We run a school robotics programme: we lend competition robots to schools and repair them in our own workshop. We need a wheeled, skid-steered robot chassis kit as the common base on which pupils build their mechanisms.

1. We need 2,000 kits a year.
2. Assembled, the chassis must fit within 450 mm long, 410 mm wide and 140 mm high, and weigh no more than 2.5 kg without battery and controller.
3. It carries 10 kg spread over the frame. Any one wheel must also stand 223 N upward, as when somebody leans on a corner.
4. With that payload it must reach 1 m/s on a level floor, push with 30 N for one second from standstill, and turn on the spot on carpet or foam tiles.
5. Each side must report its travel in steps of 1 mm or finer.
6. The supply is a 12 V pack behind a 20 A fuse. Our controller has one channel a side, brakes by shorting the motor and cuts off any current above 10 A that lasts a second. Its leads end in 2-way JST VH plugs for power and 4-way JST PH plugs for signals.
7. It joins our building system: holes on a 12.7 mm grid for No. 10 screws, and 9.525 mm hexagonal shafts. Schools must be able to change the drive ratio with our 20 diametral pitch gears, in pairs of 80 or 100 teeth in all.
8. Leave a bay for battery and controller, at least 160 mm long and 130 mm wide, open above.
9. The frame and its fasteners must clear the floor by 15 mm, and drive parts beside the wheels by 10 mm.
10. Running gear and motor units must be exchangeable with hex keys and spanners, without taking the frame apart.
11. It works in dusty school halls and is stored in damp sheds.

**Design reasoning**

**What the loads come to**

With an estimated 2 kg of chassis and 10 kg aboard, the floor carries 12 kg × 9.81 = 118 N, or about 30 N a wheel. The 223 N on a single wheel is therefore the strength case, and the 30 N wheels set friction and wear. A speed of 1 m/s on a 76.2 mm wheel is 251 rpm. A push of 30 N is 15 N a side, or 0.57 N m at a wheel radius of 38.1 mm, before losses.

**Turning on the spot decides the wheels**

Four rubber-tyred wheels would push best but must slide sideways in a turn. With a friction coefficient of 0.8 and a wheelbase of 266.7 mm they resist with 118 × 0.8 × 0.133 = 12.6 N m. A stall torque of 1.2 N m a side gives 31.5 N on each side, and across the 330 mm track 10.4 N m. Driving uses up part of the tyres' sideways grip, so the loaded robot might just turn, but only near stall. Castors in front would turn, but they swing over at each reversal and take no part in the push.

I put tyred wheels at the rear and omni wheels in front, all four driven. Six barrel rollers round each omni wheel let the front move sideways. One row of rollers leaves gaps, so the axle drops about 1.7 mm between rollers. A second row would smooth that but widen the wheel.

**Two drive modules on tube rails**

Each side is one 25.4 mm square aluminium tube, 393.7 mm long with 2.5 mm walls. It carries both axles in 16 mm bores and has the 12.7 mm hole grid above and below. A pair of plates a side would need spacers to keep its bearings in line; in a tube both walls are drilled and reamed in one pass.

Two 12.7 mm cross tubes lie on the rails, at the middle and near the rear. If the whole payload sat on the middle one, and it alone held the rails upright against the wheels' overhang, the section at its hole nearest the centre would see 49 N × 153 mm / 149 mm³ = 50 MPa, which 6061-T6 carries easily. The front stays open for the bay. All tubes are sawn and drilled stock, which suits 4,000 of each a year and needs no welding.

**Where a 110 mm gearmotor fits**

A motor in line with the axle is the simplest drive, but only 101.6 mm lies between a rail and the chassis centre. I stand each gearmotor above the rear axle on a 3 mm plate bolted to the rail's outer face. The two motors then face each other across 34 mm, and wheel loads stay out of the gearbox.

A pair of 40-tooth gears joins motor and axle. A slot in the plate gives a second motor height, for 100 teeth. A 60-tooth gear can go only on the motor, since on the axle it would touch the floor.

Straight above the axle, that gear would reach 38.1 + 63.7 + 39.4 = 141.2 mm, 1 mm too high. The plate's upper part, slot and all, therefore leans 27° forward about the rear axle, which brings the gear's top to 38.1 + 63.7 × cos 27° + 39.4 = 134.3 mm. The plate is flat, so the same piece serves the other side turned over.

**Motor and reduction**

A bought 555 motor runs at 6,600 rpm at 12 V, and 19.2 to 1 brings it to 344 rpm, or 1.37 m/s free. One planetary stage cannot give that ratio in a 36 mm case, so two stages share one broached 46-tooth ring: (1 + 46/17) × (1 + 46/11) = 19.2.

The first stage is fast and lightly loaded, and has nylon planets. In the second, each planet pin takes 1.2 / (3 × 0.00725) = 55 N at stall, so its planets are sintered steel. Both stages are greased. Two 688 ball bearings hold the output shaft. The gear overhangs them, and its 50 N tooth load puts about 168 N on the outer one.

**Gears that survive a leaning axle**

The axle runs with play: 0.15 mm at the journals and 0.075 mm in the hexagons. Over the 22.9 mm between rail walls, the robot's weight tilts it and lifts its gear by 0.31 mm, or 0.28 along the leaning line of centres. I set the centres at 51.0 mm, 0.2 above nominal, and cut the roots 1.5 modules deep. Tips then have 0.635 + 0.2 − 0.28 = 0.56 mm before they touch, or about 1.1% of growth in both gears. PA6 grows by about 0.7% in room air but over 2% when soaked, so its growth in a damp shed must be worked out, and the gears moulded in acetal if it is too much.

Tooth load at stall is 1.2 / 0.0254 = 47 N, about 8 MPa at the root. Damp PA6 yields at about 40 MPa, and the continuous 0.35 N m puts under 3 MPa there, so it is strong enough.

**Axles and their bushings**

The wheel's centre overhangs the outer rail wall by 39.4 mm. At 223 N the 9.525 mm hexagon sees 223 × 39.4 / 92 = 96 MPa, against a yield of about 275 for 6061-T6. The outer bushing takes 606 N, or 15 MPa on its 15.85 × 2.5 mm of journal, where acetal yields at about 60.

Moulded acetal bushings turn with the shaft in the reamed rail. Ball bearings would roll more freely but need more pieces at eight places. The price is friction: overhang raises the bushing loads to about 235 N a side, and at a coefficient of 0.08 that costs 235 × 0.0079 × 0.08 = 0.15 N m of the 0.35 available continuously. At a dry 0.2 it would take all of it. Each bushing therefore stores grease in its flange.

**Driving the front axle**

A train of gears across 266.7 mm needs idlers with axles of their own, and a chain needs oil in a dusty hall. I use a 9 mm wide, 5 mm pitch toothed belt on 14-tooth pulleys. Centres and pulleys ask for 603.4 mm; the 121-tooth belt is 605 mm. It runs slightly slack without a tensioner. Each pulley is two identical moulded halves, so the endless belt goes on before the second half.

**Wheels**

The traction wheel has a polycarbonate core with a TPU tread moulded over it. Its hub stands proud of the tread, which keeps the tread 1.75 mm from the motor's gear. Each omni wheel traps its roller pins between two glass-filled nylon halves, screwed to an aluminium hub.

**Travel signal and leads**

A 14-pole magnet on the motor's rear shaft passes two Hall latches, which the model's board still lacks. That gives 28 edges a motor turn and about 538 a wheel turn, or 0.45 mm each. The board carries the JST VH and PH sockets for your leads and is screwed to the motor, so a pulled plug does not load the solder at the motor's terminals. A notched cap covers it.

**Assembly and repair**

Gearmotors and wheels are built first. Plate and gearmotor go on the rail, then greased bushings, axles, pulleys and belt, then gears and wheels. The cross tubes join the modules last.

One screw frees a wheel. A belt comes off inward after two end screws, a spacer and two pulley halves. For a motor, unplug both motors, take off the traction wheel and the motor's gear, then three M3 screws. The shaft needs 31.75 mm of the 34 mm gap to leave the plate.

**Check against the brief**

1. 2,000 a year: the processes suit it; not costed.
2. Size: met, 393.7 × 367.6 × 113.9 mm over screw heads with the 40-tooth gears, and 134.3 mm high with a 60-tooth gear on the motor, which leaves 5.7 mm for a cover. Mass: 2.05 kg by estimate, to be weighed.
3. Payload: met in the frame. 223 N: met in the axles, and in the frame, where a lean on the rail puts 223 × 50.8 / 149 = 76 MPa on one cross tube; wheels and rollers to be tested.
4. Speed: met by calculation, about 1.2 m/s after bushing friction. Push: 63 N before losses and about 42 N after friction from weight, gears and belt; met by calculation. Dry bushings would miss both, with 0.95 m/s and under 30 N, so a greasing interval must be set. Turning: to be tested on carpet and foam tiles.
5. Travel steps: met by calculation once the board has its Hall latches, 0.45 mm with equal gears and 0.67 mm with 60 teeth on the motor and 40 on the axle.
6. Supply: met with the controller's cut-off. A stalled motor draws 11.5 A through a 10 A socket, so that cut-off is essential. Two stalled together draw 23 A; whether the 20 A fuse holds for that second is to be tested.
7. Building system: met in holes and shafts, but missed in part in ratios, as floor clearance allows at most 42 teeth on the axle. That rules out nearly all slower gearing and stays open: do schools need it, at the price of larger wheels and a taller chassis?
8. Bay: met, 190 × 153 mm; a floor for it is not included.
9. Floor clearance: met, about 18 mm under the cross-tube screws when the front wheels stand between rollers, and 11.4 mm under the 40-tooth axle gear. An axle gear of more than 42 teeth would miss it.
10. Repair: met for running gear and whole motor units. Bearings and pins inside a gearbox need a press.
11. Dust and damp: to be tested, above all the open gears and the bushing grease. The output shaft and roller pins are bare steel and would rust, so they must first be plated or made of stainless steel.

The weak spots are still open. The taut upper belt run passes 0.4 mm under the middle cross tube, and may rub it when slack, so a tensioner or guide must hold it clear. Without a tensioner, tooth jump at stall needs a test. Gears and belt run open, so fingers must be kept away. Pupils will reach in all the same, so before any kit is released each gear pair and each belt with its pulleys needs a cover that comes off with a hex key and keeps within the height, the floor clearance and the bay. That need is missed, and the model lacks these covers.

Two things have to be worked out for them. The gears leave 1.75 mm to the tread and 1.4 mm above the 10 mm floor clearance, so their cover must close round the motor's shaft end and under the axle gear in some other way than a plain box. The belt's 1.6 mm of slack, all in one run, lets that run swing by up to √(3 × 266.7 × 1.6 / 8) = 12.6 mm. The lower run could then hang 38.1 − 12.3 − 12.6 = 13.2 mm above the floor, where a cover below it would break the 15 mm clearance, so the belt probably needs a tensioner first.

design.py (build123d, millimetres) builds the pieces and their assembly, and ends with product, the parts list, where each made piece names the folder of its shop programs. Its other words: bodies: what moves as one, the first standing still; joins: how the copies of a body hold; joints: a tree, each at 0 in the pose drawn; couples: gears, screws, belts and cables; rolls: how it runs on the floor; cables: drawn only; order: each copy with the way it comes from, and how far; show: about six seconds of the product at work; along: threaded on before the wire is fixed; carries: the load of its use; yearly: how many are made in a year; spec: the ratings, loads, sizes and flows of such a product; drives: what moves each axis; tools: tool points with their payload. Part 1 of 2:

FILE: design.py
"""Belt-driven, skid-steered robot chassis: two geared drive modules joined by two cross tubes."""
import math

from build123d import *


# ---- Frame
GRID = 12.7
GRID_HOLE = 5.1  # clears a No. 10 screw
RAIL, RAIL_WALL, RAIL_PAIRS = 2 * GRID, 2.5, 31
RAIL_L = RAIL_PAIRS * GRID
BORE, BORE_PITCH, BORES = 16, 3 * GRID, 10
CROSS_WALL, CROSS_HOLES = 1.6, 20
CROSS_L = CROSS_HOLES * GRID
CROSS_Y = (0, 14 * GRID)
TUBE_R, TUBE_EDGE = 0.4, 0.3  # of the long corners, and the chamfer round the sawn ends
RAIL_OUT = CROSS_L / 2  # from the middle of the chassis to a rail's outer face
RAIL_IN = RAIL_OUT - RAIL
WHEEL_D = 76.2
AXLE_Z = WHEEL_D / 2
WHEELBASE = 7 * BORE_PITCH
MESH_ROOM = 0.2  # added to the spur pair's centres, since the robot's weight lifts the axle's gear
MOTOR_RISE = 4 * GRID + MESH_ROOM
PLATE_T = 3  # the nearest stock sheet to 1/8 inch
PLATE_TOP_R, PLATE_SLOT = 19.05, 22
PLATE_LEAN = 27  # forward, for the height of a 60-tooth gear; three whole teeth of a 40-tooth gear, which keeps the pair in mesh
PLATE_ARCH = 23  # clears the bushing's flange
PLATE_BOLTS = [(x * BORE_PITCH / 2, y * GRID / 2) for x in (-1, 1) for y in (-1, 1)]
MOUNT_PCD, MOUNT_HOLE, MOUNT_ANGLES = 28, 3.2, (0, 180, 270)

# ---- Fasteners: 10-32 UNF
THREAD, THREAD_PITCH, TAP_DRILL = 4.826, 25.4 / 32, 4.05
HEAD_D, HEAD_H, HEAD_KEY = 7.9, 4.8, 3.97
AXLE_SCREW_L, HUB_SCREW_L, CROSS_SCREW_L = 12.7, 19.05, 44.45
PLATE_SCREW_L = 34.925
NUT_AF, NUT_HEX_H, NUT_H = 9.525, 3, 4.4
WASHER_D, WASHER_HOLE, WASHER_T = 12.7, 5.2, 1.2
M3, M3_PITCH, M3_HEAD = 3, 0.5, (5.5, 3, 2.5)  # ISO 4762 head: across, high, key
M2, M2_PITCH, M2_HEAD = 2, 0.4, (3.8, 2, 1.5)

# ---- Axles: 3/8 inch hex drive
HEX, HEX_CORNERS, HEX_BORE = 9.525, 10.8, 9.6
REAR_AXLE_L, FRONT_AXLE_L, END_CHAMFER = 8 * GRID, 6 * GRID, 0.6
END_THREAD, END_DRILL = 13.5, 16.5  # depths in a shaft's end
SPACER_D, SPACER_BORE, SPACER_L = 12.7, 10.92, GRID / 2
BUSH_FLANGE_D, BUSH_FLANGE_L = 22, GRID / 2
BUSH_D, BUSH_NOSE, BUSH_FLOAT = BORE - 0.15, 4, 0.3  # the journal, which runs in the rail's reamed bore
BUSH_RIM, BUSH_FLOOR = 1.5, 2.4  # walls round the groove that stores the grease
FLUTES, FLUTE_D = 3, 1.2  # they lead the grease along the journal
DRAFT, LEAD_IN = 1, 0.3
SHUT_OFF = 3  # the draft of faces along which a mould's halves shut on each other

# ---- Spur pair: 20 diametral pitch
PRESSURE_ANGLE = 20
GEAR_MODULE, GEAR_TEETH = 1.27, 40
GEAR_BACKLASH, GEAR_DEDENDUM = 0.2, 1.5 * GEAR_MODULE  # each gear's thinning and its depth below the pitch circle
GEAR_DRAFT = 0.5  # of the teeth; the two gears face opposite ways, so that their flanks lie parallel
GEAR_L, GEAR_FACE, GEAR_WEB = GRID, 11.6, 2.6
GEAR_RIM_D, GEAR_HUB_D, GEAR_RIB, GEAR_BOSS_D = 42.5, 14.6, 1.8, 8.2
GEAR_BOSSES, GEAR_SPARE_HOLES = (45, 135, 225, 315), (90, 270)  # a rib bends round each spare hole
BOLT_PCD = 2 * GRID  # the kit's hub pattern

# ---- Belt: HTD 5M
BELT_PITCH, BELT_TEETH, BELT_W, BELT_BACK, BELT_LAND = 5, 121, 9, 1.17, 0.57
BELT_TOOTH = ((1.6, 0), (1.35, 0.95), (0, 2.06))  # half a tooth: along the belt, below the land
BELT_BOW, BELT_BOW_R = 3, 52  # there is no tensioner, and at rest both runs spring outward; pulled taut, a run touches only its pulleys
PULLEY_TEETH, PULLEY_L, PULLEY_FACE = 14, GRID / 2, 4.75
PULLEY_R = PULLEY_TEETH * BELT_PITCH / math.tau
PULLEY_FLANGE_D, PULLEY_FLANGE_T, PULLEY_BOSS_D = 24.6, 1.2, 15.5
GROOVE_R, GROOVE_DEPTH, GROOVE_LIP = 1.7, 2.2, 0.45
PEG_D, PEG_L, PEG_AT, PEG_ANGLE = 1.6, 1.5, 6.7, 36  # two halves close only with their teeth in line
PEG_SOCKET_D, PEG_SOCKET_L = 1.75, 3
INDEX_D, INDEX_DEPTH, INDEX_AT = 1.4, 0.4, 10  # two dots on the flange, which match those of the other half

# ---- Traction wheel
WHEEL_L, TREAD_W, TREAD_R = 2 * GRID, 23, 1  # the hub stands proud, and keeps the tread 1.75 off the motor's gear
TREAD_SIDE_D, TREAD_BEVEL = 69, 0.4  # the side is flat to this diameter, and then falls away
RIM_D, RIM_IN, RIM_W, WHEEL_WEB = 65.6, 58.6, 21, 3
WHEEL_HUB_D, WHEEL_BOSS_D, WHEEL_BOSS_HOLE, WHEEL_BOSS_H, WHEEL_BOSS_PCD = 22.6, 8, 4, 9.5, 31.75
WHEEL_SLEEVE_D, WHEEL_POCKET_D, WHEEL_HUB_WALL, WHEEL_RIB = 14.6, 19, 2.4, 1.6
WHEEL_FILLET = WHEEL_WEB / 2  # where the web meets rim and hub

# ---- Omni wheel
ROLLERS, ROLLER_D, ROLLER_L, ROLLER_EDGE = 6, 19, 18, 1
ROLLER_AT = (WHEEL_D - ROLLER_D) / 2
ROLLER_BORE, ROLLER_ROOM = 3.7, 0.6
PIN_D, PIN_L, PIN_SEAT = 3.175, 25.4, 3.25  # 1/8 inch dowel
EYELET_D, EYELET_BORE, EYELET_L, EYELET_RIM, EYELET_RIM_T = 4, 3.3, 7.5, 7, 0.5  # the rollers' bearing sleeves
OMNI_D, OMNI_FLAT_D, OMNI_HALF, OMNI_EDGE, OMNI_SEAM = 69, 46, 5.5, 2.7, 0.3  # a spoke stays off the floor while the wheel stands on the two rollers beside it
OMNI_POCKETS = ((12.7, 0, 4.6), (19.3, 30, 3.6))  # radius, angle and diameter of the cored pockets
OMNI_FLOOR = 2.5
OMNI_DIMPLE_D, OMNI_DIMPLE = 2.6, 0.3  # between the screw holes
HUB_T, HUB_CORE_D, HUB_LOBE_R, HUB_WAIST = 8, 17, 4.2, 13
HUB_HOLES = [lobe + a for lobe in (0, 120, 240) for a in (0, 30)]

# ---- Gearbox, measured inward from the motor plate
CASE_D, FLANGE_D, FLANGE_L, RING_L, RING_EDGE, ADAPTER_L = 36, 37, 10, 20, 0.2, 5
PILOT_D, PILOT_H = PLATE_SLOT - 0.3, 2
EAR_REACH, EAR_H, EAR_R, EAR_RIM, EAR_POCKET, FLANGE_EDGE = 24, 21, 3, 1.4, 3.5, 0.6
EAR_HOLES = [p for p in PLATE_BOLTS if p[0] > 0]  # tapped 10-32, on the grid
CAST_DRAFT, CORE_DRAFT = 1.5, 3
FLANGE_CORE_D, FLANGE_CORE_DEPTH, FLANGE_CORES = 4.8, 7.5, [22.5 + 45 * k for k in range(8)]
SPIGOT_D, SPIGOT_H = 22.35, 1.3  # centres on the tips of the ring's teeth
TIE_PCD, TIE_D, TIE_PITCH, TIE_HOLE, TIE_L, TIE_SINK_D, TIE_SINK = 30, 2.5, 0.45, 2.7, 30, 5, 4.5
CASE_PIN_D, CASE_PIN_L, CASE_PIN_HOLE, CASE_PIN_SEAT, CASE_PIN_ANGLE = 3, 26, 3.1, 3.2, FLANGE_CORES[2]  # lines up the tie screws' holes
CASE_PIN_CORE = 2.7  # cast under the pin's seat
BEARING_BORE, BEARING_D, BEARING_W, BEARING_SPLIT, SHOULDER_D = 8, 16, 5, 10.6, 14  # 688
SEAT_D, JOURNAL_D = BEARING_D - 0.01, BEARING_BORE + 0.005  # M7 and k5
MODULE, RING_TEETH, RING_TIP_D, PLANETS, BACKLASH = 0.5, 46, 22.4, 3, 0.04
SUN_TEETH, PLANET_TEETH, SUN_SHIFT, PLANET_SHIFT = (17, 11), (14, 17), 0.3, 0.25  # first and second stage
STAGE_RATIO = [1 + RING_TEETH / n for n in SUN_TEETH]
PLANET_AT = [MODULE * (RING_TEETH - n) / 2 for n in PLANET_TEETH]
PLANET_W, PLANET_PIN, PLANET_PIN_L, PLANET_BORE = (3.6, 5.4), 3.175, (6.35, 7.94), (3.4, 3.21)  # 1/8 inch dowels
PIN_PRESS, SHAFT_PRESS = 0.015, 0.025  # of the planets' pins, in a hardened and in a ductile carrier, and of the motor's shaft
TOOTH_LEAD, TOOTH_LAND, BORE_LEAD = 0.4, 0.15, 0.2  # lead-ins at the ends of the teeth and of a planet's bore
CARRIER_D, CARRIER_T, SUN_L, PINION_L, STAGE_PLAY = 21.8, (2.8, 3), 5.2, 3.8, 0.15
THRUST_D, THRUST_HOLE, THRUST_T = 22, 10.5, 0.5
CHARGE_ROOM = 0.2  # between the teeth and a charge of gear grease, as it is dispensed
STUB_D, STUB_FLAT, STUB_PRESS = 7, 2.6, 0.02  # the output shaft's end in its carrier
CLIP_GROOVE_D, CLIP_GROOVE_W, CLIP_T = 7.6, 0.9, 0.8  # DIN 471 8 x 0.8
COLLAR_D, OUTPUT_HEX_L = 12.7, 2 * GRID
SHAFT_SHOULDER_D, COLLAR_RELIEF = 10, 0.5  # bears on the inner ring alone
RING_Z = -FLANGE_L - RING_L
CAN_Z = RING_Z - ADAPTER_L
INNER_BEARING_Z = -FLANGE_L - SPIGOT_H
THRUST_Z = RING_Z + SPIGOT_H
PLANET_1_Z = THRUST_Z + THRUST_T + STAGE_PLAY
CARRIER_1_Z = PLANET_1_Z + PLANET_W[0] + STAGE_PLAY
PLANET_2_Z = CARRIER_1_Z + CARRIER_T[0] + STAGE_PLAY
CARRIER_2_Z = PLANET_2_Z + PLANET_W[1] + STAGE_PLAY
PINION_Z = THRUST_Z

# ---- Motor: 555 can, measured from its front face
VOLTS, STALL_AMPS, STALL_TORQUE = 12, 11.5, 1.2  # N m after the gearbox
CAN_D, CAN_L, CAN_WALL, CAN_FRONT = 35.8, 57.5, 1.2, 3.2
FLUX_D, FLUX_FROM, FLUX_L, FLUX_DIMPLE = 37.4, 5, 35, 1.6
NOSE_D, NOSE_H, TAIL_D, TAIL_H, BELL_T = 13, 4.5, 10, 3, 2
ADAPTER_BORE = NOSE_D + 0.05
MOTOR_SHAFT, MOTOR_SCREW_PCD, MOTOR_SINK_D, MOTOR_SINK = 3.175, 25, 6, 3.2
ARMATURE_D, STACK_FROM, STACK_L, COMMUTATOR_D, COMMUTATOR_FROM = 23, 10, 30, 8, 46
TERMINAL_AT, TERMINAL_W, TERMINAL_T, TERMINAL_L = 12, 2.8, 0.5, 9

# ---- Encoder, measured inward from the back of the motor
CAP_D, CAP_L, CAP_WALL, CAP_TAB_W, CAP_TAB_L = 36.5, 13, 1.5, 5, 4.2
CAP_TABS, CAP_HOOKS = (30, 150), (0, 180)
CAP_NOTCH = [(-20, -25), (-20, -11), (-10.5, -2), (-2, -10.3), (2, -10.3), (10.5, -2), (20, -11), (20, -25)]
LIP_H = 2.5
CAP_PLAY, LIP_PLAY = 0.1, 0.45
WINDOW_H = 1.4
HOOK_T, HOOK_GRIP, HOOK_PLAY = 0.6, 0.3, 0.2  # the cap's hooks catch in the base's windows from within, at 2.5% of strain
BASE_L = 4.5
BASE_SPIGOT, BASE_FLOOR = 1.5, 1.5
BASE_SPIGOT_D = CAP_D - 2 * CAP_WALL
CAP_BORE_R = BASE_SPIGOT_D / 2 + CAP_PLAY
HOOK_CATCH_Z = WINDOW_H - HOOK_PLAY - BASE_L
BOARD_D, BOARD_T, BOARD_HOLE = 33, 1.6, 4.5
BOARD_Z = BASE_L + BASE_SPIGOT
TERMINAL_SLOT_L, TERMINAL_SLOT_W = TERMINAL_W + 0.5, TERMINAL_T + 0.5  # plated
BOARD_SCREWS = [(0, -14), (0, 14)]  # through board and base into the motor's end bell
BOARD_SCREW_HOLE, BOARD_BOSS_D, BOARD_SCREW_L = 2.2, 4.6, 10
BOARD_PEG_AT, BOARD_PEG_ANGLES, BOARD_PEG_D, BOARD_PEG_HOLE, BOARD_POST_D = 14.2, (30, 150), 1.6, 1.75, 3  # they centre the board
POWER_AT, POWER_ANGLE, POWER_PITCH, POWER_HOLE = 14.1, 225, 3.96, 1.7  # JST B2P-VH
SIGNAL_AT, SIGNAL_ANGLE, SIGNAL_PITCH, SIGNAL_HOLE = 12, 315, 2, 0.75  # JST B4B-PH-K
MAGNET_D, MAGNET_T, MAGNET_Z = 12, 3, BOARD_Z + BOARD_T + 1.8

BOTTOM = (Align.CENTER, Align.CENTER, Align.MIN)
TOP = (Align.CENTER, Align.CENTER, Align.MAX)


# ---- Shared sketches and features
def polar(radius, degrees):
    return radius * math.cos(math.radians(degrees)), radius * math.sin(math.radians(degrees))


def slope(degrees):
    return math.tan(math.radians(degrees))


def tooth_outline(module, teeth, shift=0.0, backlash=0.0, tip=None, root=None):
    """An involute spur gear with one tooth on +x."""
    angle, pitch = math.radians(PRESSURE_ANGLE), module * teeth / 2
    base = pitch * math.cos(angle)
    tip, root = tip or pitch + module * (1 + shift), root or pitch - module * (1.25 - shift)
    thickness = module * (math.pi / 2 + 2 * shift * math.tan(angle)) - backlash

    def half(radius):
        roll = math.acos(min(1, base / radius))
        return math.degrees(thickness / (2 * pitch) + math.tan(angle) - angle - math.tan(roll) + roll)

    low = base if base > root + 0.1 else root
    flank = (low, (2 * low + tip) / 3, tip)
    step = 360 / teeth
    with BuildLine(mode=Mode.PRIVATE) as tooth:
        for way in (-1, 1):
            ThreePointArc(*[polar(r, way * half(r)) for r in flank])
            if low > root:
                Line(polar(root, way * half(low)), polar(low, way * half(low)))
        ThreePointArc(polar(tip, -half(tip)), polar(tip, 0), polar(tip, half(tip)))
        ThreePointArc(polar(root, half(low)), polar(root, step / 2), polar(root, step - half(low)))
    with BuildSketch(mode=Mode.PRIVATE) as gear:
        make_face([edge.rotate(Axis.Z, k * step) for k in range(teeth) for edge in tooth.edges()])
    return gear.sketch


def hexagon(across_flats):
    with BuildSketch(mode=Mode.PRIVATE) as section:
        RegularPolygon(across_flats / 2, 6, major_radius=False)
    return section.sketch


def shaft_section():
    """Hex bar with eased corners."""
    with BuildSketch(mode=Mode.PRIVATE) as section:
        RegularPolygon(HEX / 2, 6, major_radius=False)
        Circle(HEX_CORNERS / 2, mode=Mode.INTERSECT)
    return section.sketch


def turned(*points):
    """The half section of a round piece about z, from (radius, z) points."""
    with BuildSketch(Plane.XZ, mode=Mode.PRIVATE) as section:
        Polygon(*points, align=None)
    return section.sketch


def end_thread(z, way):
    """The half section of a tapped 10-32 hole in the shaft end at z, which faces `way`."""
    point = END_DRILL + TAP_DRILL / 2 / slope(59)
    depths = [(0, 0), (THREAD / 2, 0), (THREAD / 2, END_THREAD), (TAP_DRILL / 2, END_THREAD), (TAP_DRILL / 2, END_DRILL), (0, point)]
    return turned(*[(r, z - way * depth) for r, depth in depths])


def end_chamfer(z, way):
    """The half section of what the lead-in takes off a hex shaft's end."""
    r = HEX_CORNERS / 2
    return turned((r - END_CHAMFER, z), (r + 1, z), (r + 1, z - way * (END_CHAMFER + 1)))


def hex_lead_in(z, way):
    """The half section of the countersink at the mouth of a moulded hex bore."""
    r = HEX_BORE / 2
    return turned((0, z), (r + 0.4, z), (r - 0.4, z - way * 0.8), (0, z - way * 0.8))


def tip_radius(teeth, shift):
    """Of a gear in the gearbox."""
    return MODULE * (teeth / 2 + 1 + shift)


def tooth_lead_in(tip, z, way, land=TOOTH_LAND):
    """The half section of the chamfer at the teeth's ends; its land spares a punch or mould a feather edge."""
    foot = z - way * TOOTH_LEAD
    return turned((tip - land - TOOTH_LEAD, z), (tip - land, foot), (tip + 1, foot), (tip + 1, z))


def bore_lead_in(diameter, z, way, size):
    """The half section of the countersink at the mouth of a round bore."""
    return turned((0, z), (diameter / 2 + size, z), (diameter / 2, z - way * size), (0, z - way * size))


# ---- Frame
def make_rail():
    with BuildPart() as rail:
        with BuildSketch(Plane.YZ):
            RectangleRounded(RAIL, RAIL, TUBE_R)
            Rectangle(RAIL - 2 * RAIL_WALL, RAIL - 2 * RAIL_WALL, mode=Mode.SUBTRACT)
        extrude(amount=RAIL_L / 2, both=True)
        chamfer(rail.faces().filter_by(Axis.X).edges(), TUBE_EDGE)
        with BuildSketch():
            with GridLocations(GRID, GRID, RAIL_PAIRS, 2):
                Circle(GRID_HOLE / 2)
        extrude(amount=RAIL, both=True, mode=Mode.SUBTRACT)
        with BuildSketch(Plane.XZ):
            with GridLocations(BORE_PITCH, 0, BORES, 1):
                Circle(BORE / 2)
            with GridLocations(BORE_PITCH, GRID, BORES + 1, 2):
                Circle(GRID_HOLE / 2)
        extrude(amount=RAIL, both=True, mode=Mode.SUBTRACT)
    return rail.part


def make_cross_tube():
    with BuildPart() as tube:
        with BuildSketch(Plane.YZ):
            RectangleRounded(GRID, GRID, TUBE_R)
            Rectangle(GRID - 2 * CROSS_WALL, GRID - 2 * CROSS_WALL, mode=Mode.SUBTRACT)
        extrude(amount=CROSS_L / 2, both=True)
        chamfer([edge for end in tube.faces().filter_by(Axis.X) for edge in end.outer_wire().edges()], TUBE_EDGE)
        for plane in (Plane.XY, Plane.XZ):
            with BuildSketch(plane):
                with GridLocations(GRID, 0, CROSS_HOLES, 1):
                    Circle(GRID_HOLE / 2)
            extrude(amount=GRID, both=True, mode=Mode.SUBTRACT)
    return tube.part


def make_motor_plate():
    """The origin is on the rear axle, and the upper part leans to -x. The slot takes the motor at two heights, for 80 or 100 teeth in all."""
    foot_x, foot_r, top, up = BORE_PITCH / 2, GRID / 2, MOTOR_RISE + GRID, 90 + PLATE_LEAN
    # The outline runs tight round these circles (x, y, radius), anticlockwise; each straight edge faces the angle in `facing`
    rounds = [(-foot_x, -foot_r, foot_r), (foot_x, -foot_r, foot_r), (foot_x, foot_r, foot_r), (*polar(top, up), PLATE_TOP_R)]
    facing = [math.degrees(math.atan2(v - y, u - x) - math.acos((r - q) / math.hypot(u - x, v - y)))
              for (x, y, r), (u, v, q) in zip(rounds, rounds[1:] + rounds[:1])]

    def rim(k, angle):
        x, y, r = rounds[k % len(rounds)]
        return Vector(x, y) + polar(r, angle)

    with BuildPart() as plate:
        with BuildSketch() as flat:
            with BuildLine():
                for k, angle in enumerate(facing):
                    turn = (angle - facing[k - 1]) % 360
                    ThreePointArc(rim(k, angle - turn), rim(k, angle - turn / 2), rim(k, angle))
                    Line(rim(k, angle), rim(k + 1, angle))
            make_face()
            with Locations((0, -GRID)):
                SlotCenterToCenter(2 * GRID, PLATE_ARCH, rotation=90, mode=Mode.SUBTRACT)
            fillet([v for v in flat.vertices().group_by(Axis.Y)[0] if abs(v.X) < GRID], 1.5)
            with Locations(polar(MOTOR_RISE + GRID / 2, up)):
                SlotCenterToCenter(GRID, PLATE_SLOT, rotation=up, mode=Mode.SUBTRACT)
            with Locations(*PLATE_BOLTS):
                Circle(GRID_HOLE / 2, mode=Mode.SUBTRACT)
            with Locations(*[Vector(*polar(y, up)) + polar(MOUNT_PCD / 2, way * a + PLATE_LEAN) for y, way in ((MOTOR_RISE, 1), (top, -1)) for a in MOUNT_ANGLES]):
                Circle(MOUNT_HOLE / 2, mode=Mode.SUBTRACT)
        extrude(amount=PLATE_T)
    return plate.part


# ---- Axles
def hex_axle(length):
    with BuildPart() as axle:
        extrude(shaft_section(), amount=length)
        for z, way in ((0, -1), (length, 1)):
            revolve(end_chamfer(z, way), Axis.Z, mode=Mode.SUBTRACT)
            revolve(end_thread(z, way), Axis.Z, mode=Mode.SUBTRACT)
    return axle.part


def make_rear_axle():
    return hex_axle(REAR_AXLE_L)


def make_front_axle():
    return hex_axle(FRONT_AXLE_L)


def make_spacer():
    with BuildPart() as spacer:
        Cylinder(SPACER_D / 2, SPACER_L, align=BOTTOM)
        Hole(SPACER_BORE / 2)
    return spacer.part


def grease_room():
    """The groove in a bushing's flange, which the rail's face closes, and the flutes that run from it along the journal."""
    nose, rim, floor = BUSH_D / 2, BUSH_FLANGE_D / 2 - BUSH_RIM, BUSH_FLANGE_L - BUSH_FLOOR
    lean = floor * slope(DRAFT)
    with BuildPart(mode=Mode.PRIVATE) as room:
        with BuildSketch(Plane.XY.offset(floor)):
            with PolarLocations(nose, FLUTES, 90):
                Circle(FLUTE_D / 2)
            Circle(nose + lean, mode=Mode.INTERSECT)
        extrude(amount=-floor - BUSH_NOSE)
        revolve(turned((nose, BUSH_FLOAT), (nose + lean, floor), (rim - lean, floor), (rim, BUSH_FLOAT)), Axis.Z)
    return room.part


def make_bushing():
    """The flange stands 0.3 off z = 0, the rail's face, and the nose runs in the rail's bore."""
    r, nose = BUSH_FLANGE_D / 2, BUSH_D / 2
    with BuildPart() as bushing:
        revolve(turned((0, -BUSH_NOSE), (nose - 0.6, -BUSH_NOSE), (nose, 0.6 - BUSH_NOSE), (nose, BUSH_FLOAT), (r, BUSH_FLOAT),
                       (r - BUSH_FLANGE_L * slope(DRAFT), BUSH_FLANGE_L), (0, BUSH_FLANGE_L)), Axis.Z)
        fillet(bushing.edges().group_by(Axis.Z)[-1], 0.6)
        add(grease_room(), mode=Mode.SUBTRACT)
        extrude(hexagon(HEX_BORE), amount=GRID, both=True, mode=Mode.SUBTRACT)
        for z, way in ((-BUSH_NOSE, -1), (BUSH_FLANGE_L, 1)):
            revolve(hex_lead_in(z, way), Axis.Z, mode=Mode.SUBTRACT)
    return bushing.part


def make_grease():
    """One bushing's charge, as it lies in the groove and the flutes."""
    with BuildPart() as grease:
        add(grease_room())
        revolve(turned((0, -RAIL_WALL), (BUSH_D / 2, -RAIL_WALL), (BUSH_D / 2, BUSH_FLOAT), (BUSH_FLANGE_D / 2, BUSH_FLOAT),
                       (BUSH_FLANGE_D / 2, BUSH_FLANGE_L), (0, BUSH_FLANGE_L)), Axis.Z, mode=Mode.INTERSECT)
    return grease.part


def rib_bends():
    """Half a boss beside each spare hole."""
    with BuildSketch(mode=Mode.PRIVATE) as bend:
        Circle(GEAR_BOSS_D / 2)
        Rectangle(GEAR_BOSS_D, GEAR_BOSS_D, align=(Align.CENTER, Align.MAX), mode=Mode.INTERSECT)
    return [Rot(0, 0, a) * Pos(BOLT_PCD / 2, 0) * bend.sketch for a in GEAR_SPARE_HOLES]


def make_spur_gear():
    """The teeth are fullest at the +z face, where the mould parts."""
    pitch, face = GEAR_MODULE * GEAR_TEETH / 2, GEAR_FACE / 2
    with BuildPart() as gear:
        with BuildSketch(Plane.XY.offset(face)):
            add(tooth_outline(GEAR_MODULE, GEAR_TEETH, backlash=GEAR_BACKLASH, root=pitch - GEAR_DEDENDUM))
        extrude(amount=GEAR_FACE, dir=(0, 0, -1), taper=GEAR_DRAFT)
        with BuildSketch(Plane.XY.offset(face)):
            Circle(GEAR_RIM_D / 2)
            Circle(GEAR_HUB_D / 2, mode=Mode.SUBTRACT)
            with PolarLocations(0, 4, angular_range=180):
                Rectangle(GEAR_RIM_D + 1, GEAR_RIB, mode=Mode.SUBTRACT)
            with Locations(*[polar(BOLT_PCD / 2, a) for a in GEAR_BOSSES]):
                Circle(GEAR_BOSS_D / 2, mode=Mode.SUBTRACT)
            add(rib_bends(), mode=Mode.SUBTRACT)
        pockets = extrude(amount=-(GEAR_FACE - GEAR_WEB) / 2, taper=DRAFT, mode=Mode.SUBTRACT)
        mirror(pockets, Plane.XY, mode=Mode.SUBTRACT)
        Cylinder(GEAR_HUB_D / 2 - 0.5, GEAR_L)
        with Locations(*[polar(BOLT_PCD / 2, a) for a in (*GEAR_BOSSES, *GEAR_SPARE_HOLES)]):
            Hole(GRID_HOLE / 2)
        extrude(hexagon(HEX_BORE), amount=GEAR_L, both=True, mode=Mode.SUBTRACT)
        for way in (-1, 1):
            revolve(hex_lead_in(way * GEAR_L / 2, way), Axis.Z, mode=Mode.SUBTRACT)
    return gear.part


def make_pulley_half():
    """Two halves meet on z = 0, the pegs of each in the sockets of the other."""
    tip = PULLEY_R - BELT_LAND
    with BuildPart() as half:
        with BuildSketch() as teeth:
            Circle(tip)
            with PolarLocations(tip - GROOVE_DEPTH + GROOVE_R, PULLEY_TEETH):
                Circle(GROOVE_R, mode=Mode.SUBTRACT)
            fillet([v for v in teeth.vertices() if math.hypot(v.X, v.Y) > tip - 0.01], GROOVE_LIP)
        extrude(amount=PULLEY_FACE)
        with Locations((0, 0, PULLEY_FACE)):
            Cylinder(PULLEY_FLANGE_D / 2, PULLEY_FLANGE_T, align=BOTTOM)
            Cylinder(PULLEY_BOSS_D / 2, PULLEY_L - PULLEY_FACE, align=BOTTOM)
        extrude(hexagon(HEX_BORE), amount=PULLEY_L, mode=Mode.SUBTRACT)
        for z, way in ((0, -1), (PULLEY_L, 1)):
            revolve(hex_lead_in(z, way), Axis.Z, mode=Mode.SUBTRACT)
        with PolarLocations(PEG_AT, 2, PEG_ANGLE):
            Cylinder(PEG_D / 2, PEG_L, align=TOP)
        chamfer(half.edges().group_by(Axis.Z)[0], LEAD_IN)
        with PolarLocations(PEG_AT, 2, -PEG_ANGLE):
            Cylinder(PEG_SOCKET_D / 2, PEG_SOCKET_L, align=BOTTOM, mode=Mode.SUBTRACT)
        with BuildSketch(Plane.XY.offset(PULLEY_FACE + PULLEY_FLANGE_T)):
            with PolarLocations(INDEX_AT, 2, 90):
                Circle(INDEX_D / 2)
        extrude(amount=-INDEX_DEPTH, mode=Mode.SUBTRACT)
    return half.part


def belt_path():
    """The pitch line as (curvature, length) pieces, anticlockwise from +x. The upper run dips under the middle cross tube."""
    spring = math.acos(1 - BELT_BOW / (BELT_BOW_R - PULLEY_R))
    run = WHEELBASE / 2 - (BELT_BOW_R - PULLEY_R) * math.sin(spring)
    dip = 2 * math.atan(BELT_BOW / run)
    dip_r = run / math.sin(dip) - BELT_BOW_R
    wrap = (1 / PULLEY_R, PULLEY_R * (math.pi / 2 - spring))
    upper, lower = (1 / BELT_BOW_R, BELT_BOW_R * (spring + dip)), (1 / BELT_BOW_R, BELT_BOW_R * spring)
    return [wrap, upper, (-1 / dip_r, 2 * dip * dip_r), upper, wrap, wrap, lower, (0, 2 * run), lower, wrap]


def belt_point(along, out):
    """The point `along` the pitch line and `out` outside it."""
    path = belt_path()
    along %= sum(length for _, length in path)
    x, y, normal = WHEELBASE / 2 + PULLEY_R, 0, 0
    for curvature, length in path:
        step = min(along, length)
        turn = curvature * step
        chord = 2 * math.sin(turn / 2) / curvature if curvature else step
        x, y = x - chord * math.sin(normal + turn / 2), y + chord * math.cos(normal + turn / 2)
        normal, along = normal + turn, along - step
    return x + out * math.cos(normal), y + out * math.sin(normal)


def belt_tooth(along, pitch):
    """The edges of one tooth and of the land after it."""
    foot, flank, top = ([belt_point(along + way * u, -BELT_LAND - depth) for way in (-1, 1)] for u, depth in BELT_TOOTH)
    land_end = belt_point(along + pitch - BELT_TOOTH[0][0], -BELT_LAND)
    return [Edge.make_line(foot[0], flank[0]), Edge.make_three_point_arc(flank[0], top[0], flank[1]), Edge.make_line(flank[1], foot[1]), Edge.make_line(foot[1], land_end)]


def make_belt():
    pitch = sum(length for _, length in belt_path()) / BELT_TEETH
    with BuildPart() as belt:
        with BuildSketch():
            with BuildLine():
                start = 0
                for curvature, length in belt_path():
                    a, b, c = (belt_point(start + share * length, BELT_BACK) for share in (0, 0.5, 1))
                    ThreePointArc(a, b, c) if curvature else Line(a, c)
                    start += length
            make_face()
            make_face([edge for k in range(BELT_TEETH) for edge in belt_tooth(k * pitch, pitch)], mode=Mode.SUBTRACT)
        extrude(amount=BELT_W / 2, both=True)
    return belt.part


# ---- Traction wheel; z = 0 is its middle and +z is outboard
def rim_points(way):
    """One side of the rim's section, from its crown round to the web."""
    lean = RIM_W / 2 * slope(DRAFT)
    return [(RIM_D / 2 - lean, way * RIM_W / 2), (RIM_IN / 2, way * RIM_W / 2), (RIM_IN / 2 - lean, way * WHEEL_WEB / 2)]


def make_wheel_core():
    end, web = WHEEL_L / 2, WHEEL_WEB / 2
    lean = end * slope(DRAFT)
    with BuildPart() as core:
        with BuildSketch(Plane.XZ) as section:
            Polygon((0, end), (WHEEL_HUB_D / 2, end), (WHEEL_HUB_D / 2 + lean, web), *rim_points(1)[::-1], (RIM_D / 2, 0), *rim_points(-1),
                    (WHEEL_SLEEVE_D / 2, -web), (WHEEL_SLEEVE_D / 2 - lean, -end), (0, -end), align=None)
            fillet([v for v in section.vertices() if math.isclose(abs(v.Y), web) and v.X > WHEEL_HUB_D / 2], WHEEL_FILLET)
        revolve(axis=Axis.Z)
        with BuildSketch():
            with PolarLocations(WHEEL_BOSS_PCD / 2, 2, 90):
                Circle(WHEEL_BOSS_D / 2)
            Rectangle(WHEEL_BOSS_D / 2, WHEEL_BOSS_PCD)
        extrude(amount=WHEEL_BOSS_H, taper=DRAFT)
        with BuildSketch(Plane.XY.offset(-web)):  # the hub is cored from behind
            Circle(WHEEL_POCKET_D / 2)
            Circle(WHEEL_SLEEVE_D / 2, mode=Mode.SUBTRACT)
            with PolarLocations(0, 3, angular_range=180):
                Rectangle(WHEEL_HUB_D, WHEEL_RIB, mode=Mode.SUBTRACT)
        extrude(amount=web + end - WHEEL_HUB_WALL, taper=DRAFT, mode=Mode.SUBTRACT)
        with BuildSketch() as bores:
            add(hexagon(HEX_BORE))
            with PolarLocations(WHEEL_BOSS_PCD / 2, 2, 90):
                Circle(WHEEL_BOSS_HOLE / 2)
        for way in (-1, 1):
            extrude(bores.sketch, amount=way * end, taper=-DRAFT / 2, mode=Mode.SUBTRACT)
            revolve(hex_lead_in(way * end, way), Axis.Z, mode=Mode.SUBTRACT)
    return core.part


def make_tread():
    """It wraps over both edges of the rim."""
    r, side = WHEEL_D / 2, TREAD_W / 2
    lip, shoulder = RIM_IN / 2 + 0.3, r - side * slope(DRAFT / 2)
    with BuildPart() as tread:
        with BuildSketch(Plane.XZ) as section:
            Polygon((r, 0), (shoulder, side - TREAD_BEVEL), (TREAD_SIDE_D / 2, side), (lip, side), (lip, RIM_W / 2), rim_points(1)[0], (RIM_D / 2, 0),
                    rim_points(-1)[0], (lip, -RIM_W / 2), (lip, -side), (TREAD_SIDE_D / 2, -side), (shoulder, TREAD_BEVEL - side), align=None)
            fillet(section.vertices().group_by(Axis.X)[-2], TREAD_R)
        revolve(axis=Axis.Z)
    return tread.part


# ---- Omni wheel
def barrel_radius(along):
    """A roller's crown follows the wheel's circle."""
    return math.sqrt((WHEEL_D / 2) ** 2 - along**2) - ROLLER_AT


def make_roller():
    end = ROLLER_L / 2
    with BuildPart() as roller:
        with BuildSketch(Plane.XZ) as section:
            with BuildLine():
                ThreePointArc((barrel_radius(end), -end), (ROLLER_D / 2, 0), (barrel_radius(end), end))
                Polyline((barrel_radius(end), end), (ROLLER_BORE / 2, end), (ROLLER_BORE / 2, -end), (barrel_radius(end), -end))
            make_face()
            fillet(section.vertices().group_by(Axis.X)[-1], ROLLER_EDGE)
        revolve(axis=Axis.Z)
    return roller.part


def roller_windows():
    """The room that the rollers and their pins take between the two halves."""
    end, pin = ROLLER_L / 2 + EYELET_RIM_T + 0.2, PIN_L / 2 + 0.15
    rim = barrel_radius(end) + ROLLER_ROOM
    lean = rim * slope(DRAFT)
    with BuildPart(mode=Mode.PRIVATE) as window:
        with BuildSketch():
            with BuildLine():
                ThreePointArc((rim, lean - end), (ROLLER_D / 2 + ROLLER_ROOM, 0), (rim, end - lean))
                Polyline((rim, end - lean), (PIN_SEAT / 2, end), (PIN_SEAT / 2, pin), (0, pin),
                         (0, -pin), (PIN_SEAT / 2, -pin), (PIN_SEAT / 2, -end), (rim, lean - end))
            make_face()
        revolve(axis=Axis.Y)
    return [Rot(0, 0, 360 * k / ROLLERS) * Pos(ROLLER_AT, 0) * Rot(0, 90, 0) * window.part for k in range(ROLLERS)]


def omni_section():
    """The half section of the disc that the windows are cut from."""
    r, lean = OMNI_D / 2, (OMNI_EDGE - OMNI_SEAM) * slope(SHUT_OFF)
    return turned((0, 0), (r - OMNI_SEAM, 0), (r, OMNI_SEAM), (r - lean, OMNI_EDGE), (OMNI_FLAT_D / 2, OMNI_HALF), (0, OMNI_HALF))


def make_omni_half():
    """Two halves meet on z = 0 and trap the pins."""
    with BuildPart() as half:
        revolve(omni_section(), Axis.Z)
        add(roller_windows(), mode=Mode.SUBTRACT)
        with BuildSketch():
            for radius, angle, diameter in OMNI_POCKETS:
                with PolarLocations(radius, ROLLERS, angle):
                    Circle(diameter / 2)
        extrude(amount=OMNI_HALF - OMNI_FLOOR, taper=DRAFT, mode=Mode.SUBTRACT)
        with PolarLocations(BOLT_PCD / 2, ROLLERS, 30):
            Hole(GRID_HOLE / 2)
        with BuildSketch(Plane.XY.offset(OMNI_HALF)):
            with PolarLocations(BOLT_PCD / 2, ROLLERS):
                Circle(OMNI_DIMPLE_D / 2)
        extrude(amount=-OMNI_DIMPLE, mode=Mode.SUBTRACT)
        extrude(hexagon(HEX_BORE), amount=OMNI_HALF, mode=Mode.SUBTRACT)
        revolve(hex_lead_in(OMNI_HALF, 1), Axis.Z, mode=Mode.SUBTRACT)
    return half.part


def hub_outline():
    with BuildSketch(mode=Mode.PRIVATE) as outline:
        Circle(HUB_CORE_D / 2)
        for a, b in zip(HUB_HOLES[::2], HUB_HOLES[1::2]):
            SlotArc(CenterArc((0, 0), BOLT_PCD / 2, a, b - a, mode=Mode.PRIVATE), 2 * HUB_LOBE_R)
            with Locations(Rot(0, 0, (a + b) / 2)):
                Rectangle(BOLT_PCD / 2, HUB_WAIST, align=(Align.MIN, Align.CENTER))
        fillet([v for v in outline.vertices() if math.hypot(v.X, v.Y) < BOLT_PCD / 2 - 1], 1.5)
    return outline.sketch


def make_omni_hub():
    with BuildPart() as hub:
        extrude(hub_outline(), amount=HUB_T)
        with Locations(*[polar(BOLT_PCD / 2, a) for a in HUB_HOLES]):
            Hole(THREAD / 2)
        extrude(hexagon(HEX_BORE), amount=HUB_T, mode=Mode.SUBTRACT)
    return hub.part


# ---- Gearbox; z points outboard
def flange_body():
    """The die-cast body with its ear and cored pockets; the front face is z = 0."""
    back = Plane.XY.offset(-FLANGE_L)
    with BuildPart(mode=Mode.PRIVATE) as body:
        with BuildSketch() as outline:
            Circle(FLANGE_D / 2)
            with Locations((EAR_REACH / 2, 0)):
                RectangleRounded(EAR_REACH, EAR_H, EAR_R)
            fillet([v for v in outline.vertices() if abs(math.hypot(v.X, v.Y) - FLANGE_D / 2) < 0.01], EAR_R)
        extrude(amount=-FLANGE_L, taper=CAST_DRAFT)
        fillet(body.edges().group_by(Axis.Z)[0], FLANGE_EDGE)
        with BuildSketch(back):
            with Locations((EAR_REACH / 2, 0)):
                RectangleRounded(EAR_REACH - 2 * EAR_RIM, EAR_H - 2 * EAR_RIM, EAR_R)
            Circle(CASE_D / 2 - 1, mode=Mode.SUBTRACT)
        extrude(amount=EAR_POCKET, taper=CORE_DRAFT, mode=Mode.SUBTRACT)
        with BuildSketch(back):
            with Locations(*[polar(MOUNT_PCD / 2, a) for a in FLANGE_CORES if a != CASE_PIN_ANGLE]):
                Circle(FLANGE_CORE_D / 2)
            with Locations(polar(TIE_PCD / 2, CASE_PIN_ANGLE)):
                Circle(CASE_PIN_CORE / 2)
        extrude(amount=FLANGE_CORE_DEPTH, taper=CORE_DRAFT, mode=Mode.SUBTRACT)
    return body.part


def make_gearbox_flange():
    with BuildPart() as flange:
        add(flange_body())
        Cylinder(PILOT_D / 2, PILOT_H, align=BOTTOM)
        with Locations((0, 0, -FLANGE_L)):
            Cylinder(SPIGOT_D / 2, SPIGOT_H, align=TOP)
        Hole(SHOULDER_D / 2)
        for z, way in ((PILOT_H, 1), (INNER_BEARING_Z, -1)):  # bearing seats
            r = SEAT_D / 2
            revolve(turned((0, z), (r + LEAD_IN, z), (r, z - way * LEAD_IN), (r, z - way * BEARING_W), (0, z - way * BEARING_W)), Axis.Z, mode=Mode.SUBTRACT)
        with PolarLocations(MOUNT_PCD / 2, 4):
            Hole(M3 / 2)
        with PolarLocations(TIE_PCD / 2, 4, 45):
            Hole(TIE_HOLE / 2)
            Cylinder(TIE_SINK_D / 2, TIE_SINK, align=TOP, mode=Mode.SUBTRACT)
        with Locations(*EAR_HOLES):
            Hole(THREAD / 2)
        with Locations((*polar(TIE_PCD / 2, CASE_PIN_ANGLE), -FLANGE_L)):
            Cylinder(CASE_PIN_HOLE / 2, CASE_PIN_SEAT, align=BOTTOM, mode=Mode.SUBTRACT)
    return flange.part


def ring_outline():
    """The space inside the ring gear."""
    return tooth_outline(MODULE, RING_TEETH, PLANET_SHIFT, -BACKLASH, tip=MODULE * (RING_TEETH / 2 + 1.25 + PLANET_SHIFT), root=RING_TIP_D / 2)


def make_ring_gear():
    with BuildPart() as ring:
        Cylinder(CASE_D / 2, RING_L, align=BOTTOM)
        chamfer(ring.edges().filter_by(GeomType.CIRCLE), RING_EDGE)
        extrude(ring_outline(), amount=RING_L, dir=(0, 0, 1), mode=Mode.SUBTRACT)
        for z, way in ((0, -1), (RING_L, 1)):
            revolve(bore_lead_in(RING_TIP_D, z, way, LEAD_IN), Axis.Z, mode=Mode.SUBTRACT)
        with PolarLocations(TIE_PCD / 2, 4, 45):
            Hole(TIE_HOLE / 2)
        with Locations(polar(TIE_PCD / 2, CASE_PIN_ANGLE)):
            Hole(CASE_PIN_HOLE / 2)
    return ring.part


def make_motor_adapter():
    """The motor seats on z = 0."""
    r, bore, top = CASE_D / 2, ADAPTER_BORE / 2, ADAPTER_L + SPIGOT_H
    with BuildPart() as adapter:
        revolve(turned((bore, LEAD_IN), (bore + LEAD_IN, 0), (r - LEAD_IN, 0), (r, LEAD_IN), (r, ADAPTER_L), (SPIGOT_D / 2, ADAPTER_L),
                       (SPIGOT_D / 2, top - LEAD_IN), (SPIGOT_D / 2 - LEAD_IN, top), (bore, top)), Axis.Z)
        with PolarLocations(TIE_PCD / 2, 4, 45):
            Hole(TIE_D / 2)
        with Locations((*polar(TIE_PCD / 2, CASE_PIN_ANGLE), ADAPTER_L)):
            Cylinder(CASE_PIN_HOLE / 2, CASE_PIN_SEAT, align=TOP, mode=Mode.SUBTRACT)
        with Locations((0, 0, ADAPTER_L - MOTOR_SINK)):
            with PolarLocations(MOTOR_SCREW_PCD / 2, 2):
                Hole(MOUNT_HOLE / 2)
                Cylinder(MOTOR_SINK_D / 2, top, align=BOTTOM, mode=Mode.SUBTRACT)
    return adapter.part


def make_thrust_washer():
    with BuildPart() as washer:
        Cylinder(THRUST_D / 2, THRUST_T, align=BOTTOM)
        Hole(THRUST_HOLE / 2)
    return washer.part


def make_pinion():
    with BuildPart() as pinion:
        extrude(tooth_outline(MODULE, SUN_TEETH[0], SUN_SHIFT, BACKLASH), amount=PINION_L, dir=(0, 0, 1))
        revolve(tooth_lead_in(tip_radius(SUN_TEETH[0], SUN_SHIFT), PINION_L, 1, land=0), Axis.Z, mode=Mode.SUBTRACT)
        Hole((MOTOR_SHAFT - SHAFT_PRESS) / 2)
    return pinion.part


def planet(stage):
    with BuildPart() as gear:
        extrude(tooth_outline(MODULE, PLANET_TEETH[stage], PLANET_SHIFT, BACKLASH), amount=PLANET_W[stage], dir=(0, 0, 1))
        Hole(PLANET_BORE[stage] / 2)
        for z, way in ((0, -1), (PLANET_W[stage], 1)):
            revolve(tooth_lead_in(tip_radius(PLANET_TEETH[stage], PLANET_SHIFT), z, way), Axis.Z, mode=Mode.SUBTRACT)
            revolve(bore_lead_in(PLANET_BORE[stage], z, way, BORE_LEAD), Axis.Z, mode=Mode.SUBTRACT)
    return gear.part


def make_first_planet():
    return planet(0)


def make_second_planet():
    return planet(1)


def make_sun_carrier():
    """Carrier of the first stage and sun of the second; it floats between its planets."""
    with BuildPart() as carrier:
        Cylinder(CARRIER_D / 2, CARRIER_T[0], align=BOTTOM)
        extrude(tooth_outline(MODULE, SUN_TEETH[1], SUN_SHIFT, BACKLASH), amount=CARRIER_T[0] + SUN_L, dir=(0, 0, 1))
        revolve(tooth_lead_in(tip_radius(SUN_TEETH[1], SUN_SHIFT), CARRIER_T[0] + SUN_L, 1), Axis.Z, mode=Mode.SUBTRACT)
        with PolarLocations(PLANET_AT[0], PLANETS):
            Hole((PLANET_PIN - PIN_PRESS) / 2)
    return carrier.part


def gear_grease(stage):
    """One charge, as it lies on a carrier's face (z = 0) between two planets; the teeth spread it in the first turns."""
    with BuildPart() as grease:
        with BuildSketch():
            with Locations(Rot(0, 0, -180 / PLANETS)):
                Circle(CARRIER_D / 2, arc_size=360 / PLANETS, align=None)
            Circle(tip_radius(SUN_TEETH[stage], SUN_SHIFT) + CHARGE_ROOM, mode=Mode.SUBTRACT)
            with PolarLocations(PLANET_AT[stage], PLANETS, 180 / PLANETS):
                Circle(tip_radius(PLANET_TEETH[stage], PLANET_SHIFT) + CHARGE_ROOM, mode=Mode.SUBTRACT)
        extrude(amount=-PLANET_W[stage] - STAGE_PLAY)
    return grease.part


def make_first_grease():
    return gear_grease(0)


def make_second_grease():
    return gear_grease(1)


def stub_section(less=0.0):
    """Round, with two flats."""
    with BuildSketch(mode=Mode.PRIVATE) as section:
        Circle((STUB_D - less) / 2)
        Rectangle(2 * STUB_FLAT - less, STUB_D, mode=Mode.INTERSECT)
    return section.sketch


def make_output_carrier():
    with BuildPart() as carrier:
        Cylinder(CARRIER_D / 2, CARRIER_T[1], align=BOTTOM)
        extrude(stub_section(STUB_PRESS), amount=CARRIER_T[1], mode=Mode.SUBTRACT)
        with PolarLocations(PLANET_AT[1], PLANETS):
            Hole((PLANET_PIN - PIN_PRESS) / 2)
    return carrier.part

def make_output_shaft():
    """z = 0 lies in the flange's front face."""
    journal, groove, stub = JOURNAL_D / 2, CLIP_GROOVE_D / 2, CARRIER_2_Z + CARRIER_T[1]
    clip, collar, end = INNER_BEARING_Z - CLIP_GROOVE_W, BUSH_FLANGE_L, BUSH_FLANGE_L + OUTPUT_HEX_L
    with BuildPart() as shaft:
        with Locations((0, 0, CARRIER_2_Z)):
            add(extrude(stub_section(), amount=CARRIER_T[1], mode=Mode.PRIVATE))
        revolve(turned((STUB_D / 2 - LEAD_IN, CARRIER_2_Z), (STUB_D, CARRIER_2_Z), (STUB_D / 2, CARRIER_2_Z + LEAD_IN)), Axis.Z, mode=Mode.SUBTRACT)
        revolve(turned((0, stub), (journal - 0.2, stub), (journal, stub + 0.2), (journal, clip), (groove, clip), (groove, INNER_BEARING_Z),
                       (journal, INNER_BEARING_Z), (journal, PILOT_H), (SHAFT_SHOULDER_D / 2, PILOT_H), (SHAFT_SHOULDER_D / 2, PILOT_H + COLLAR_RELIEF),
                       (COLLAR_D / 2, PILOT_H + COLLAR_RELIEF), (COLLAR_D / 2, collar), (0, collar)), Axis.Z)
        with BuildSketch(Plane.XY.offset(collar)):
            add(shaft_section())
        extrude(amount=OUTPUT_HEX_L)
        revolve(end_chamfer(end, 1), Axis.Z, mode=Mode.SUBTRACT)
        revolve(end_thread(end, 1), Axis.Z, mode=Mode.SUBTRACT)
    return shaft.part


# ---- Encoder; z points inboard, away from the motor
def rim_places(angles, width):
    with BuildSketch(mode=Mode.PRIVATE) as places:
        with Locations(*[Rot(0, 0, a) * Pos(CAP_D / 2, 0) for a in angles]):
            Rectangle(4 * CAP_WALL, width)
    return places.sketch


def cap_notch():
    with BuildSketch(mode=Mode.PRIVATE) as notch:
        Polygon(*CAP_NOTCH[::-1], align=None)
        fillet(notch.vertices(), 1)
    return notch.sketch


def base_lip():
    """It closes the cap's notch up to the board."""
    r, spigot, top, lean = CAP_D / 2, BASE_SPIGOT_D / 2, BASE_L + LIP_H, LIP_H * slope(DRAFT)
    with BuildPart(mode=Mode.PRIVATE) as lip:
        revolve(turned((spigot - LEAD_IN, BASE_L), (r, BASE_L), (r - lean, top), (spigot + lean, top), (spigot, BOARD_Z), (spigot - LEAD_IN, BOARD_Z)), Axis.Z)
        with BuildSketch(Plane.XY.offset(BASE_L)):
            add(cap_notch())
            offset(amount=-LIP_PLAY)
        extrude(amount=LIP_H, taper=DRAFT, mode=Mode.INTERSECT)
    return lip.part


def board_pegs():
    return [polar(BOARD_PEG_AT, a) for a in BOARD_PEG_ANGLES]


def make_encoder_base():
    """It centres on the motor's tail, and two screws clamp it between the board and the end bell."""
    r, spigot, hub = CAP_D / 2, BASE_SPIGOT_D / 2, TAIL_D / 2 + CAP_PLAY
    lean = BOARD_Z * slope(DRAFT)
    with BuildPart() as base:
        revolve(turned((hub, LEAD_IN), (hub + LEAD_IN, 0), (r - lean, 0), (r, BASE_L), (spigot, BASE_L), (spigot, BOARD_Z - LEAD_IN), (spigot - LEAD_IN, BOARD_Z),
                       (spigot - CAP_WALL, BOARD_Z), (spigot - CAP_WALL - lean, BASE_FLOOR), (hub + CAP_WALL, BASE_FLOOR), (hub + CAP_WALL, TAIL_H), (hub, TAIL_H)), Axis.Z)
        add(base_lip())
        with BuildSketch(Plane.XY.offset(BOARD_Z)):  # the board's screw bosses and posts
            with Locations(*BOARD_SCREWS):
                Circle(BOARD_BOSS_D / 2)
            with Locations(*board_pegs()):
                Circle(BOARD_POST_D / 2)
        extrude(amount=BASE_FLOOR - BOARD_Z, taper=-DRAFT)
        with Locations(*BOARD_SCREWS):
            Hole(BOARD_SCREW_HOLE / 2)
        with BuildSketch(Plane.XY.offset(BOARD_Z)):
            with Locations(*board_pegs()):
                Circle(BOARD_PEG_D / 2)
        extrude(amount=BOARD_T)
        chamfer(base.edges().group_by(Axis.Z)[-1], LEAD_IN)
        with BuildSketch(Plane.XY.offset(BOARD_Z)):  # room for the power socket's solder
            with Locations(socket_place(POWER_AT, POWER_ANGLE)):
                SlotCenterToCenter(POWER_PITCH, 4, rotation=90)
        extrude(amount=-BASE_SPIGOT, mode=Mode.SUBTRACT)
        with BuildSketch():  # notches for the cap's tabs
            add(rim_places(CAP_TABS, CAP_TAB_W + 2 * HOOK_PLAY))
            Circle(spigot, mode=Mode.SUBTRACT)
        extrude(amount=BASE_L, mode=Mode.SUBTRACT)
        with BuildSketch() as windows:  # windows for its hooks, and the slots that lead to them
            add(rim_places(CAP_HOOKS, CAP_TAB_W + 2 * HOOK_PLAY))
            Circle(spigot - HOOK_GRIP - CAP_PLAY, mode=Mode.SUBTRACT)
        extrude(amount=WINDOW_H, mode=Mode.SUBTRACT)
        with BuildSketch():
            add(windows.sketch)
            Circle(CAP_BORE_R + HOOK_T + CAP_PLAY, mode=Mode.INTERSECT)
        extrude(amount=BOARD_Z, mode=Mode.SUBTRACT)
        with PolarLocations(TERMINAL_AT, 2):
            Box(TERMINAL_T + 1, TERMINAL_W + 0.4, 2 * BOARD_Z, mode=Mode.SUBTRACT)
    return base.part


def cap_room():
    r, depth = CAP_BORE_R, CAP_L - CAP_WALL
    with BuildPart(mode=Mode.PRIVATE) as room:
        revolve(turned((0, 0), (r, 0), (r, BASE_SPIGOT), (r - (depth - BASE_SPIGOT) * slope(SHUT_OFF), depth), (0, depth)), Axis.Z)
    return room.part


def cap_hooks():
    """Each has a 30 degree lead-in."""
    leg, barb = CAP_BORE_R + HOOK_T, CAP_PLAY + HOOK_GRIP
    with BuildPart(mode=Mode.PRIVATE) as hooks:
        revolve(turned((CAP_BORE_R, 0), (CAP_BORE_R, -CAP_TAB_L), (leg, -CAP_TAB_L), (leg + barb, barb / slope(30) - CAP_TAB_L),
                       (leg + barb, HOOK_CATCH_Z), (leg, HOOK_CATCH_Z), (leg, 0)), Axis.Z)
        extrude(rim_places(CAP_HOOKS, CAP_TAB_W), amount=-CAP_TAB_L, mode=Mode.INTERSECT)
    return hooks.part


def make_encoder_cap():
    """Its mouth is z = 0. The notch runs right through, so that the cap passes the sockets and lets their plugs in."""
    with BuildPart() as cap:
        with BuildSketch():
            Circle(CAP_D / 2)
        extrude(amount=CAP_L, taper=DRAFT)
        fillet(cap.edges().sort_by(Axis.Z)[-1], 0.7)
        add(cap_room(), mode=Mode.SUBTRACT)
        add(cap_hooks())
        with BuildSketch():  # tabs that clock it
            add(rim_places(CAP_TABS, CAP_TAB_W))
            Circle(CAP_D / 2, mode=Mode.INTERSECT)
            Circle(CAP_BORE_R, mode=Mode.SUBTRACT)
        extrude(amount=-CAP_TAB_L)
        with BuildSketch(Plane.XY.offset(CAP_L)):
            add(cap_notch())
        extrude(amount=-CAP_L, taper=DRAFT, mode=Mode.SUBTRACT)
    return cap.part


def socket_place(radius, angle):
    """A socket's pins lie along its y, and its x points to the board's rim."""
    return Rot(0, 0, angle) * Pos(radius, 0)


def make_encoder_board():
    with BuildPart() as board:
        with BuildSketch():
            Circle(BOARD_D / 2)
            Circle(BOARD_HOLE / 2, mode=Mode.SUBTRACT)
            with PolarLocations(TERMINAL_AT, 2):
                SlotOverall(TERMINAL_SLOT_L, TERMINAL_SLOT_W, rotation=90, mode=Mode.SUBTRACT)
            with Locations(*BOARD_SCREWS):
                Circle(BOARD_SCREW_HOLE / 2, mode=Mode.SUBTRACT)
            with Locations(*board_pegs()):
                Circle(BOARD_PEG_HOLE / 2, mode=Mode.SUBTRACT)
            with Locations(socket_place(POWER_AT, POWER_ANGLE)):
                with GridLocations(0, POWER_PITCH, 1, 2):
                    Circle(POWER_HOLE / 2, mode=Mode.SUBTRACT)
            with Locations(socket_place(SIGNAL_AT, SIGNAL_ANGLE)):
                with GridLocations(0, SIGNAL_PITCH, 1, 4):
                    Circle(SIGNAL_HOLE / 2, mode=Mode.SUBTRACT)
        extrude(amount=BOARD_T)
    return board.part


# ---- Bought parts
def make_power_socket():
    with BuildPart() as socket:
        with Locations((-1.4, 0, 0)):
            Box(6.8, 7.86, 3.2, align=BOTTOM)
        with Locations((2.85, 0, 0)):
            Box(1.7, 5.46, 9.4, align=BOTTOM)  # the wall that keys and latches the plug
        with Locations((0, 0, -3.7)):
            with GridLocations(0, POWER_PITCH, 1, 2):
                Box(1.14, 1.14, 14.6, align=BOTTOM)
    return socket.part


def make_signal_socket():
    with BuildPart() as socket:
        with Locations((0.55, 0, 0)):
            Box(4.5, 9.9, 6, align=BOTTOM)
        with Locations((0.55, 0, 1.8)):
            Box(3.5, 8.9, 6, align=BOTTOM, mode=Mode.SUBTRACT)
        with Locations((2.5, 0, 1.8)):
            Box(1, 5, 6, align=BOTTOM, mode=Mode.SUBTRACT)  # key
        with Locations((0, 0, -3.2)):
            with GridLocations(0, SIGNAL_PITCH, 1, 4):
                Box(0.5, 0.5, 8.5, align=BOTTOM)
    return socket.part


def make_encoder_magnet():
    with BuildPart() as magnet:
        Cylinder(MAGNET_D / 2, MAGNET_T, align=BOTTOM)
        Hole((MOTOR_SHAFT - SHAFT_PRESS) / 2)
    return magnet.part


def make_motor_can():
    r, inner = CAN_D / 2, CAN_D / 2 - CAN_WALL
    with BuildPart() as can:
        Cylinder(r, CAN_L, align=TOP)
        fillet(can.edges().sort_by(Axis.Z)[-1], 1.5)
        Cylinder(NOSE_D / 2, NOSE_H, align=BOTTOM)
        with Locations((0, 0, -CAN_FRONT)):
            Cylinder(inner, CAN_L, align=TOP, mode=Mode.SUBTRACT)
        Hole(MOTOR_SHAFT / 2 + 0.02)
        with PolarLocations(MOTOR_SCREW_PCD / 2, 2):
            Hole(M3 / 2)
        with Locations((0, 0, -CAN_L)):
            with PolarLocations(r, 8, 22.5):
                Box(3 * CAN_WALL, 2, 1, align=BOTTOM, mode=Mode.SUBTRACT)  # staking notches
        with Locations((0, 0, -3)):
            with PolarLocations(r, 4, 45):
                Box(0.8, 4, 1.4, mode=Mode.SUBTRACT)  # dimples that locate the magnets
    return can.part


def make_motor_flux_ring():
    with BuildPart() as ring:
        with BuildSketch(Plane.XY.offset(-FLUX_FROM)):
            Circle(FLUX_D / 2)
            Circle(CAN_D / 2, mode=Mode.SUBTRACT)
            Rectangle(1, FLUX_D, align=(Align.CENTER, Align.MAX), mode=Mode.SUBTRACT)
        extrude(amount=-FLUX_L)
        with Locations((0, 0, -FLUX_FROM - FLUX_DIMPLE)):
            with PolarLocations(FLUX_D / 2, 3, 10):
                Box(0.8, FLUX_DIMPLE, FLUX_DIMPLE, mode=Mode.SUBTRACT)  # dimples that stake it to the can
    return ring.part


def make_motor_magnet():
    with BuildPart() as magnet:
        with BuildSketch(Plane.XY.offset(1 - STACK_FROM)):
            Circle(CAN_D / 2 - CAN_WALL)
            Circle(ARMATURE_D / 2 + 0.5, mode=Mode.SUBTRACT)
            with Locations((0, 5)):
                Rectangle(CAN_D, CAN_D, align=(Align.CENTER, Align.MIN), mode=Mode.INTERSECT)
        extrude(amount=-STACK_L - 2)
    return magnet.part


def make_motor_end_bell():
    with BuildPart() as bell:
        with Locations((0, 0, -CAN_L)):
            Cylinder(CAN_D / 2 - CAN_WALL, BELL_T, align=BOTTOM)
            Cylinder(TAIL_D / 2, TAIL_H, align=TOP)
            with PolarLocations(TERMINAL_AT, 2):
                Box(TERMINAL_T, TERMINAL_W, 2 * BELL_T, mode=Mode.SUBTRACT)
            with Locations(*BOARD_SCREWS):
                Hole(M2 / 2)
        Hole(MOTOR_SHAFT / 2 + 0.02, depth=2 * CAN_L)
    return bell.part


def make_motor_brush():
    """A carbon brush on its leaf, which runs out through the end bell as the terminal."""
    with BuildPart() as brush:
        with Locations((TERMINAL_AT, 0, -COMMUTATOR_FROM - 2)):
            Box(TERMINAL_T, TERMINAL_W, CAN_L + TERMINAL_L - COMMUTATOR_FROM - 2, align=TOP)
            Box(TERMINAL_AT - COMMUTATOR_D / 2, TERMINAL_W, 4, align=(Align.MAX, Align.CENTER, Align.MAX))
    return brush.part
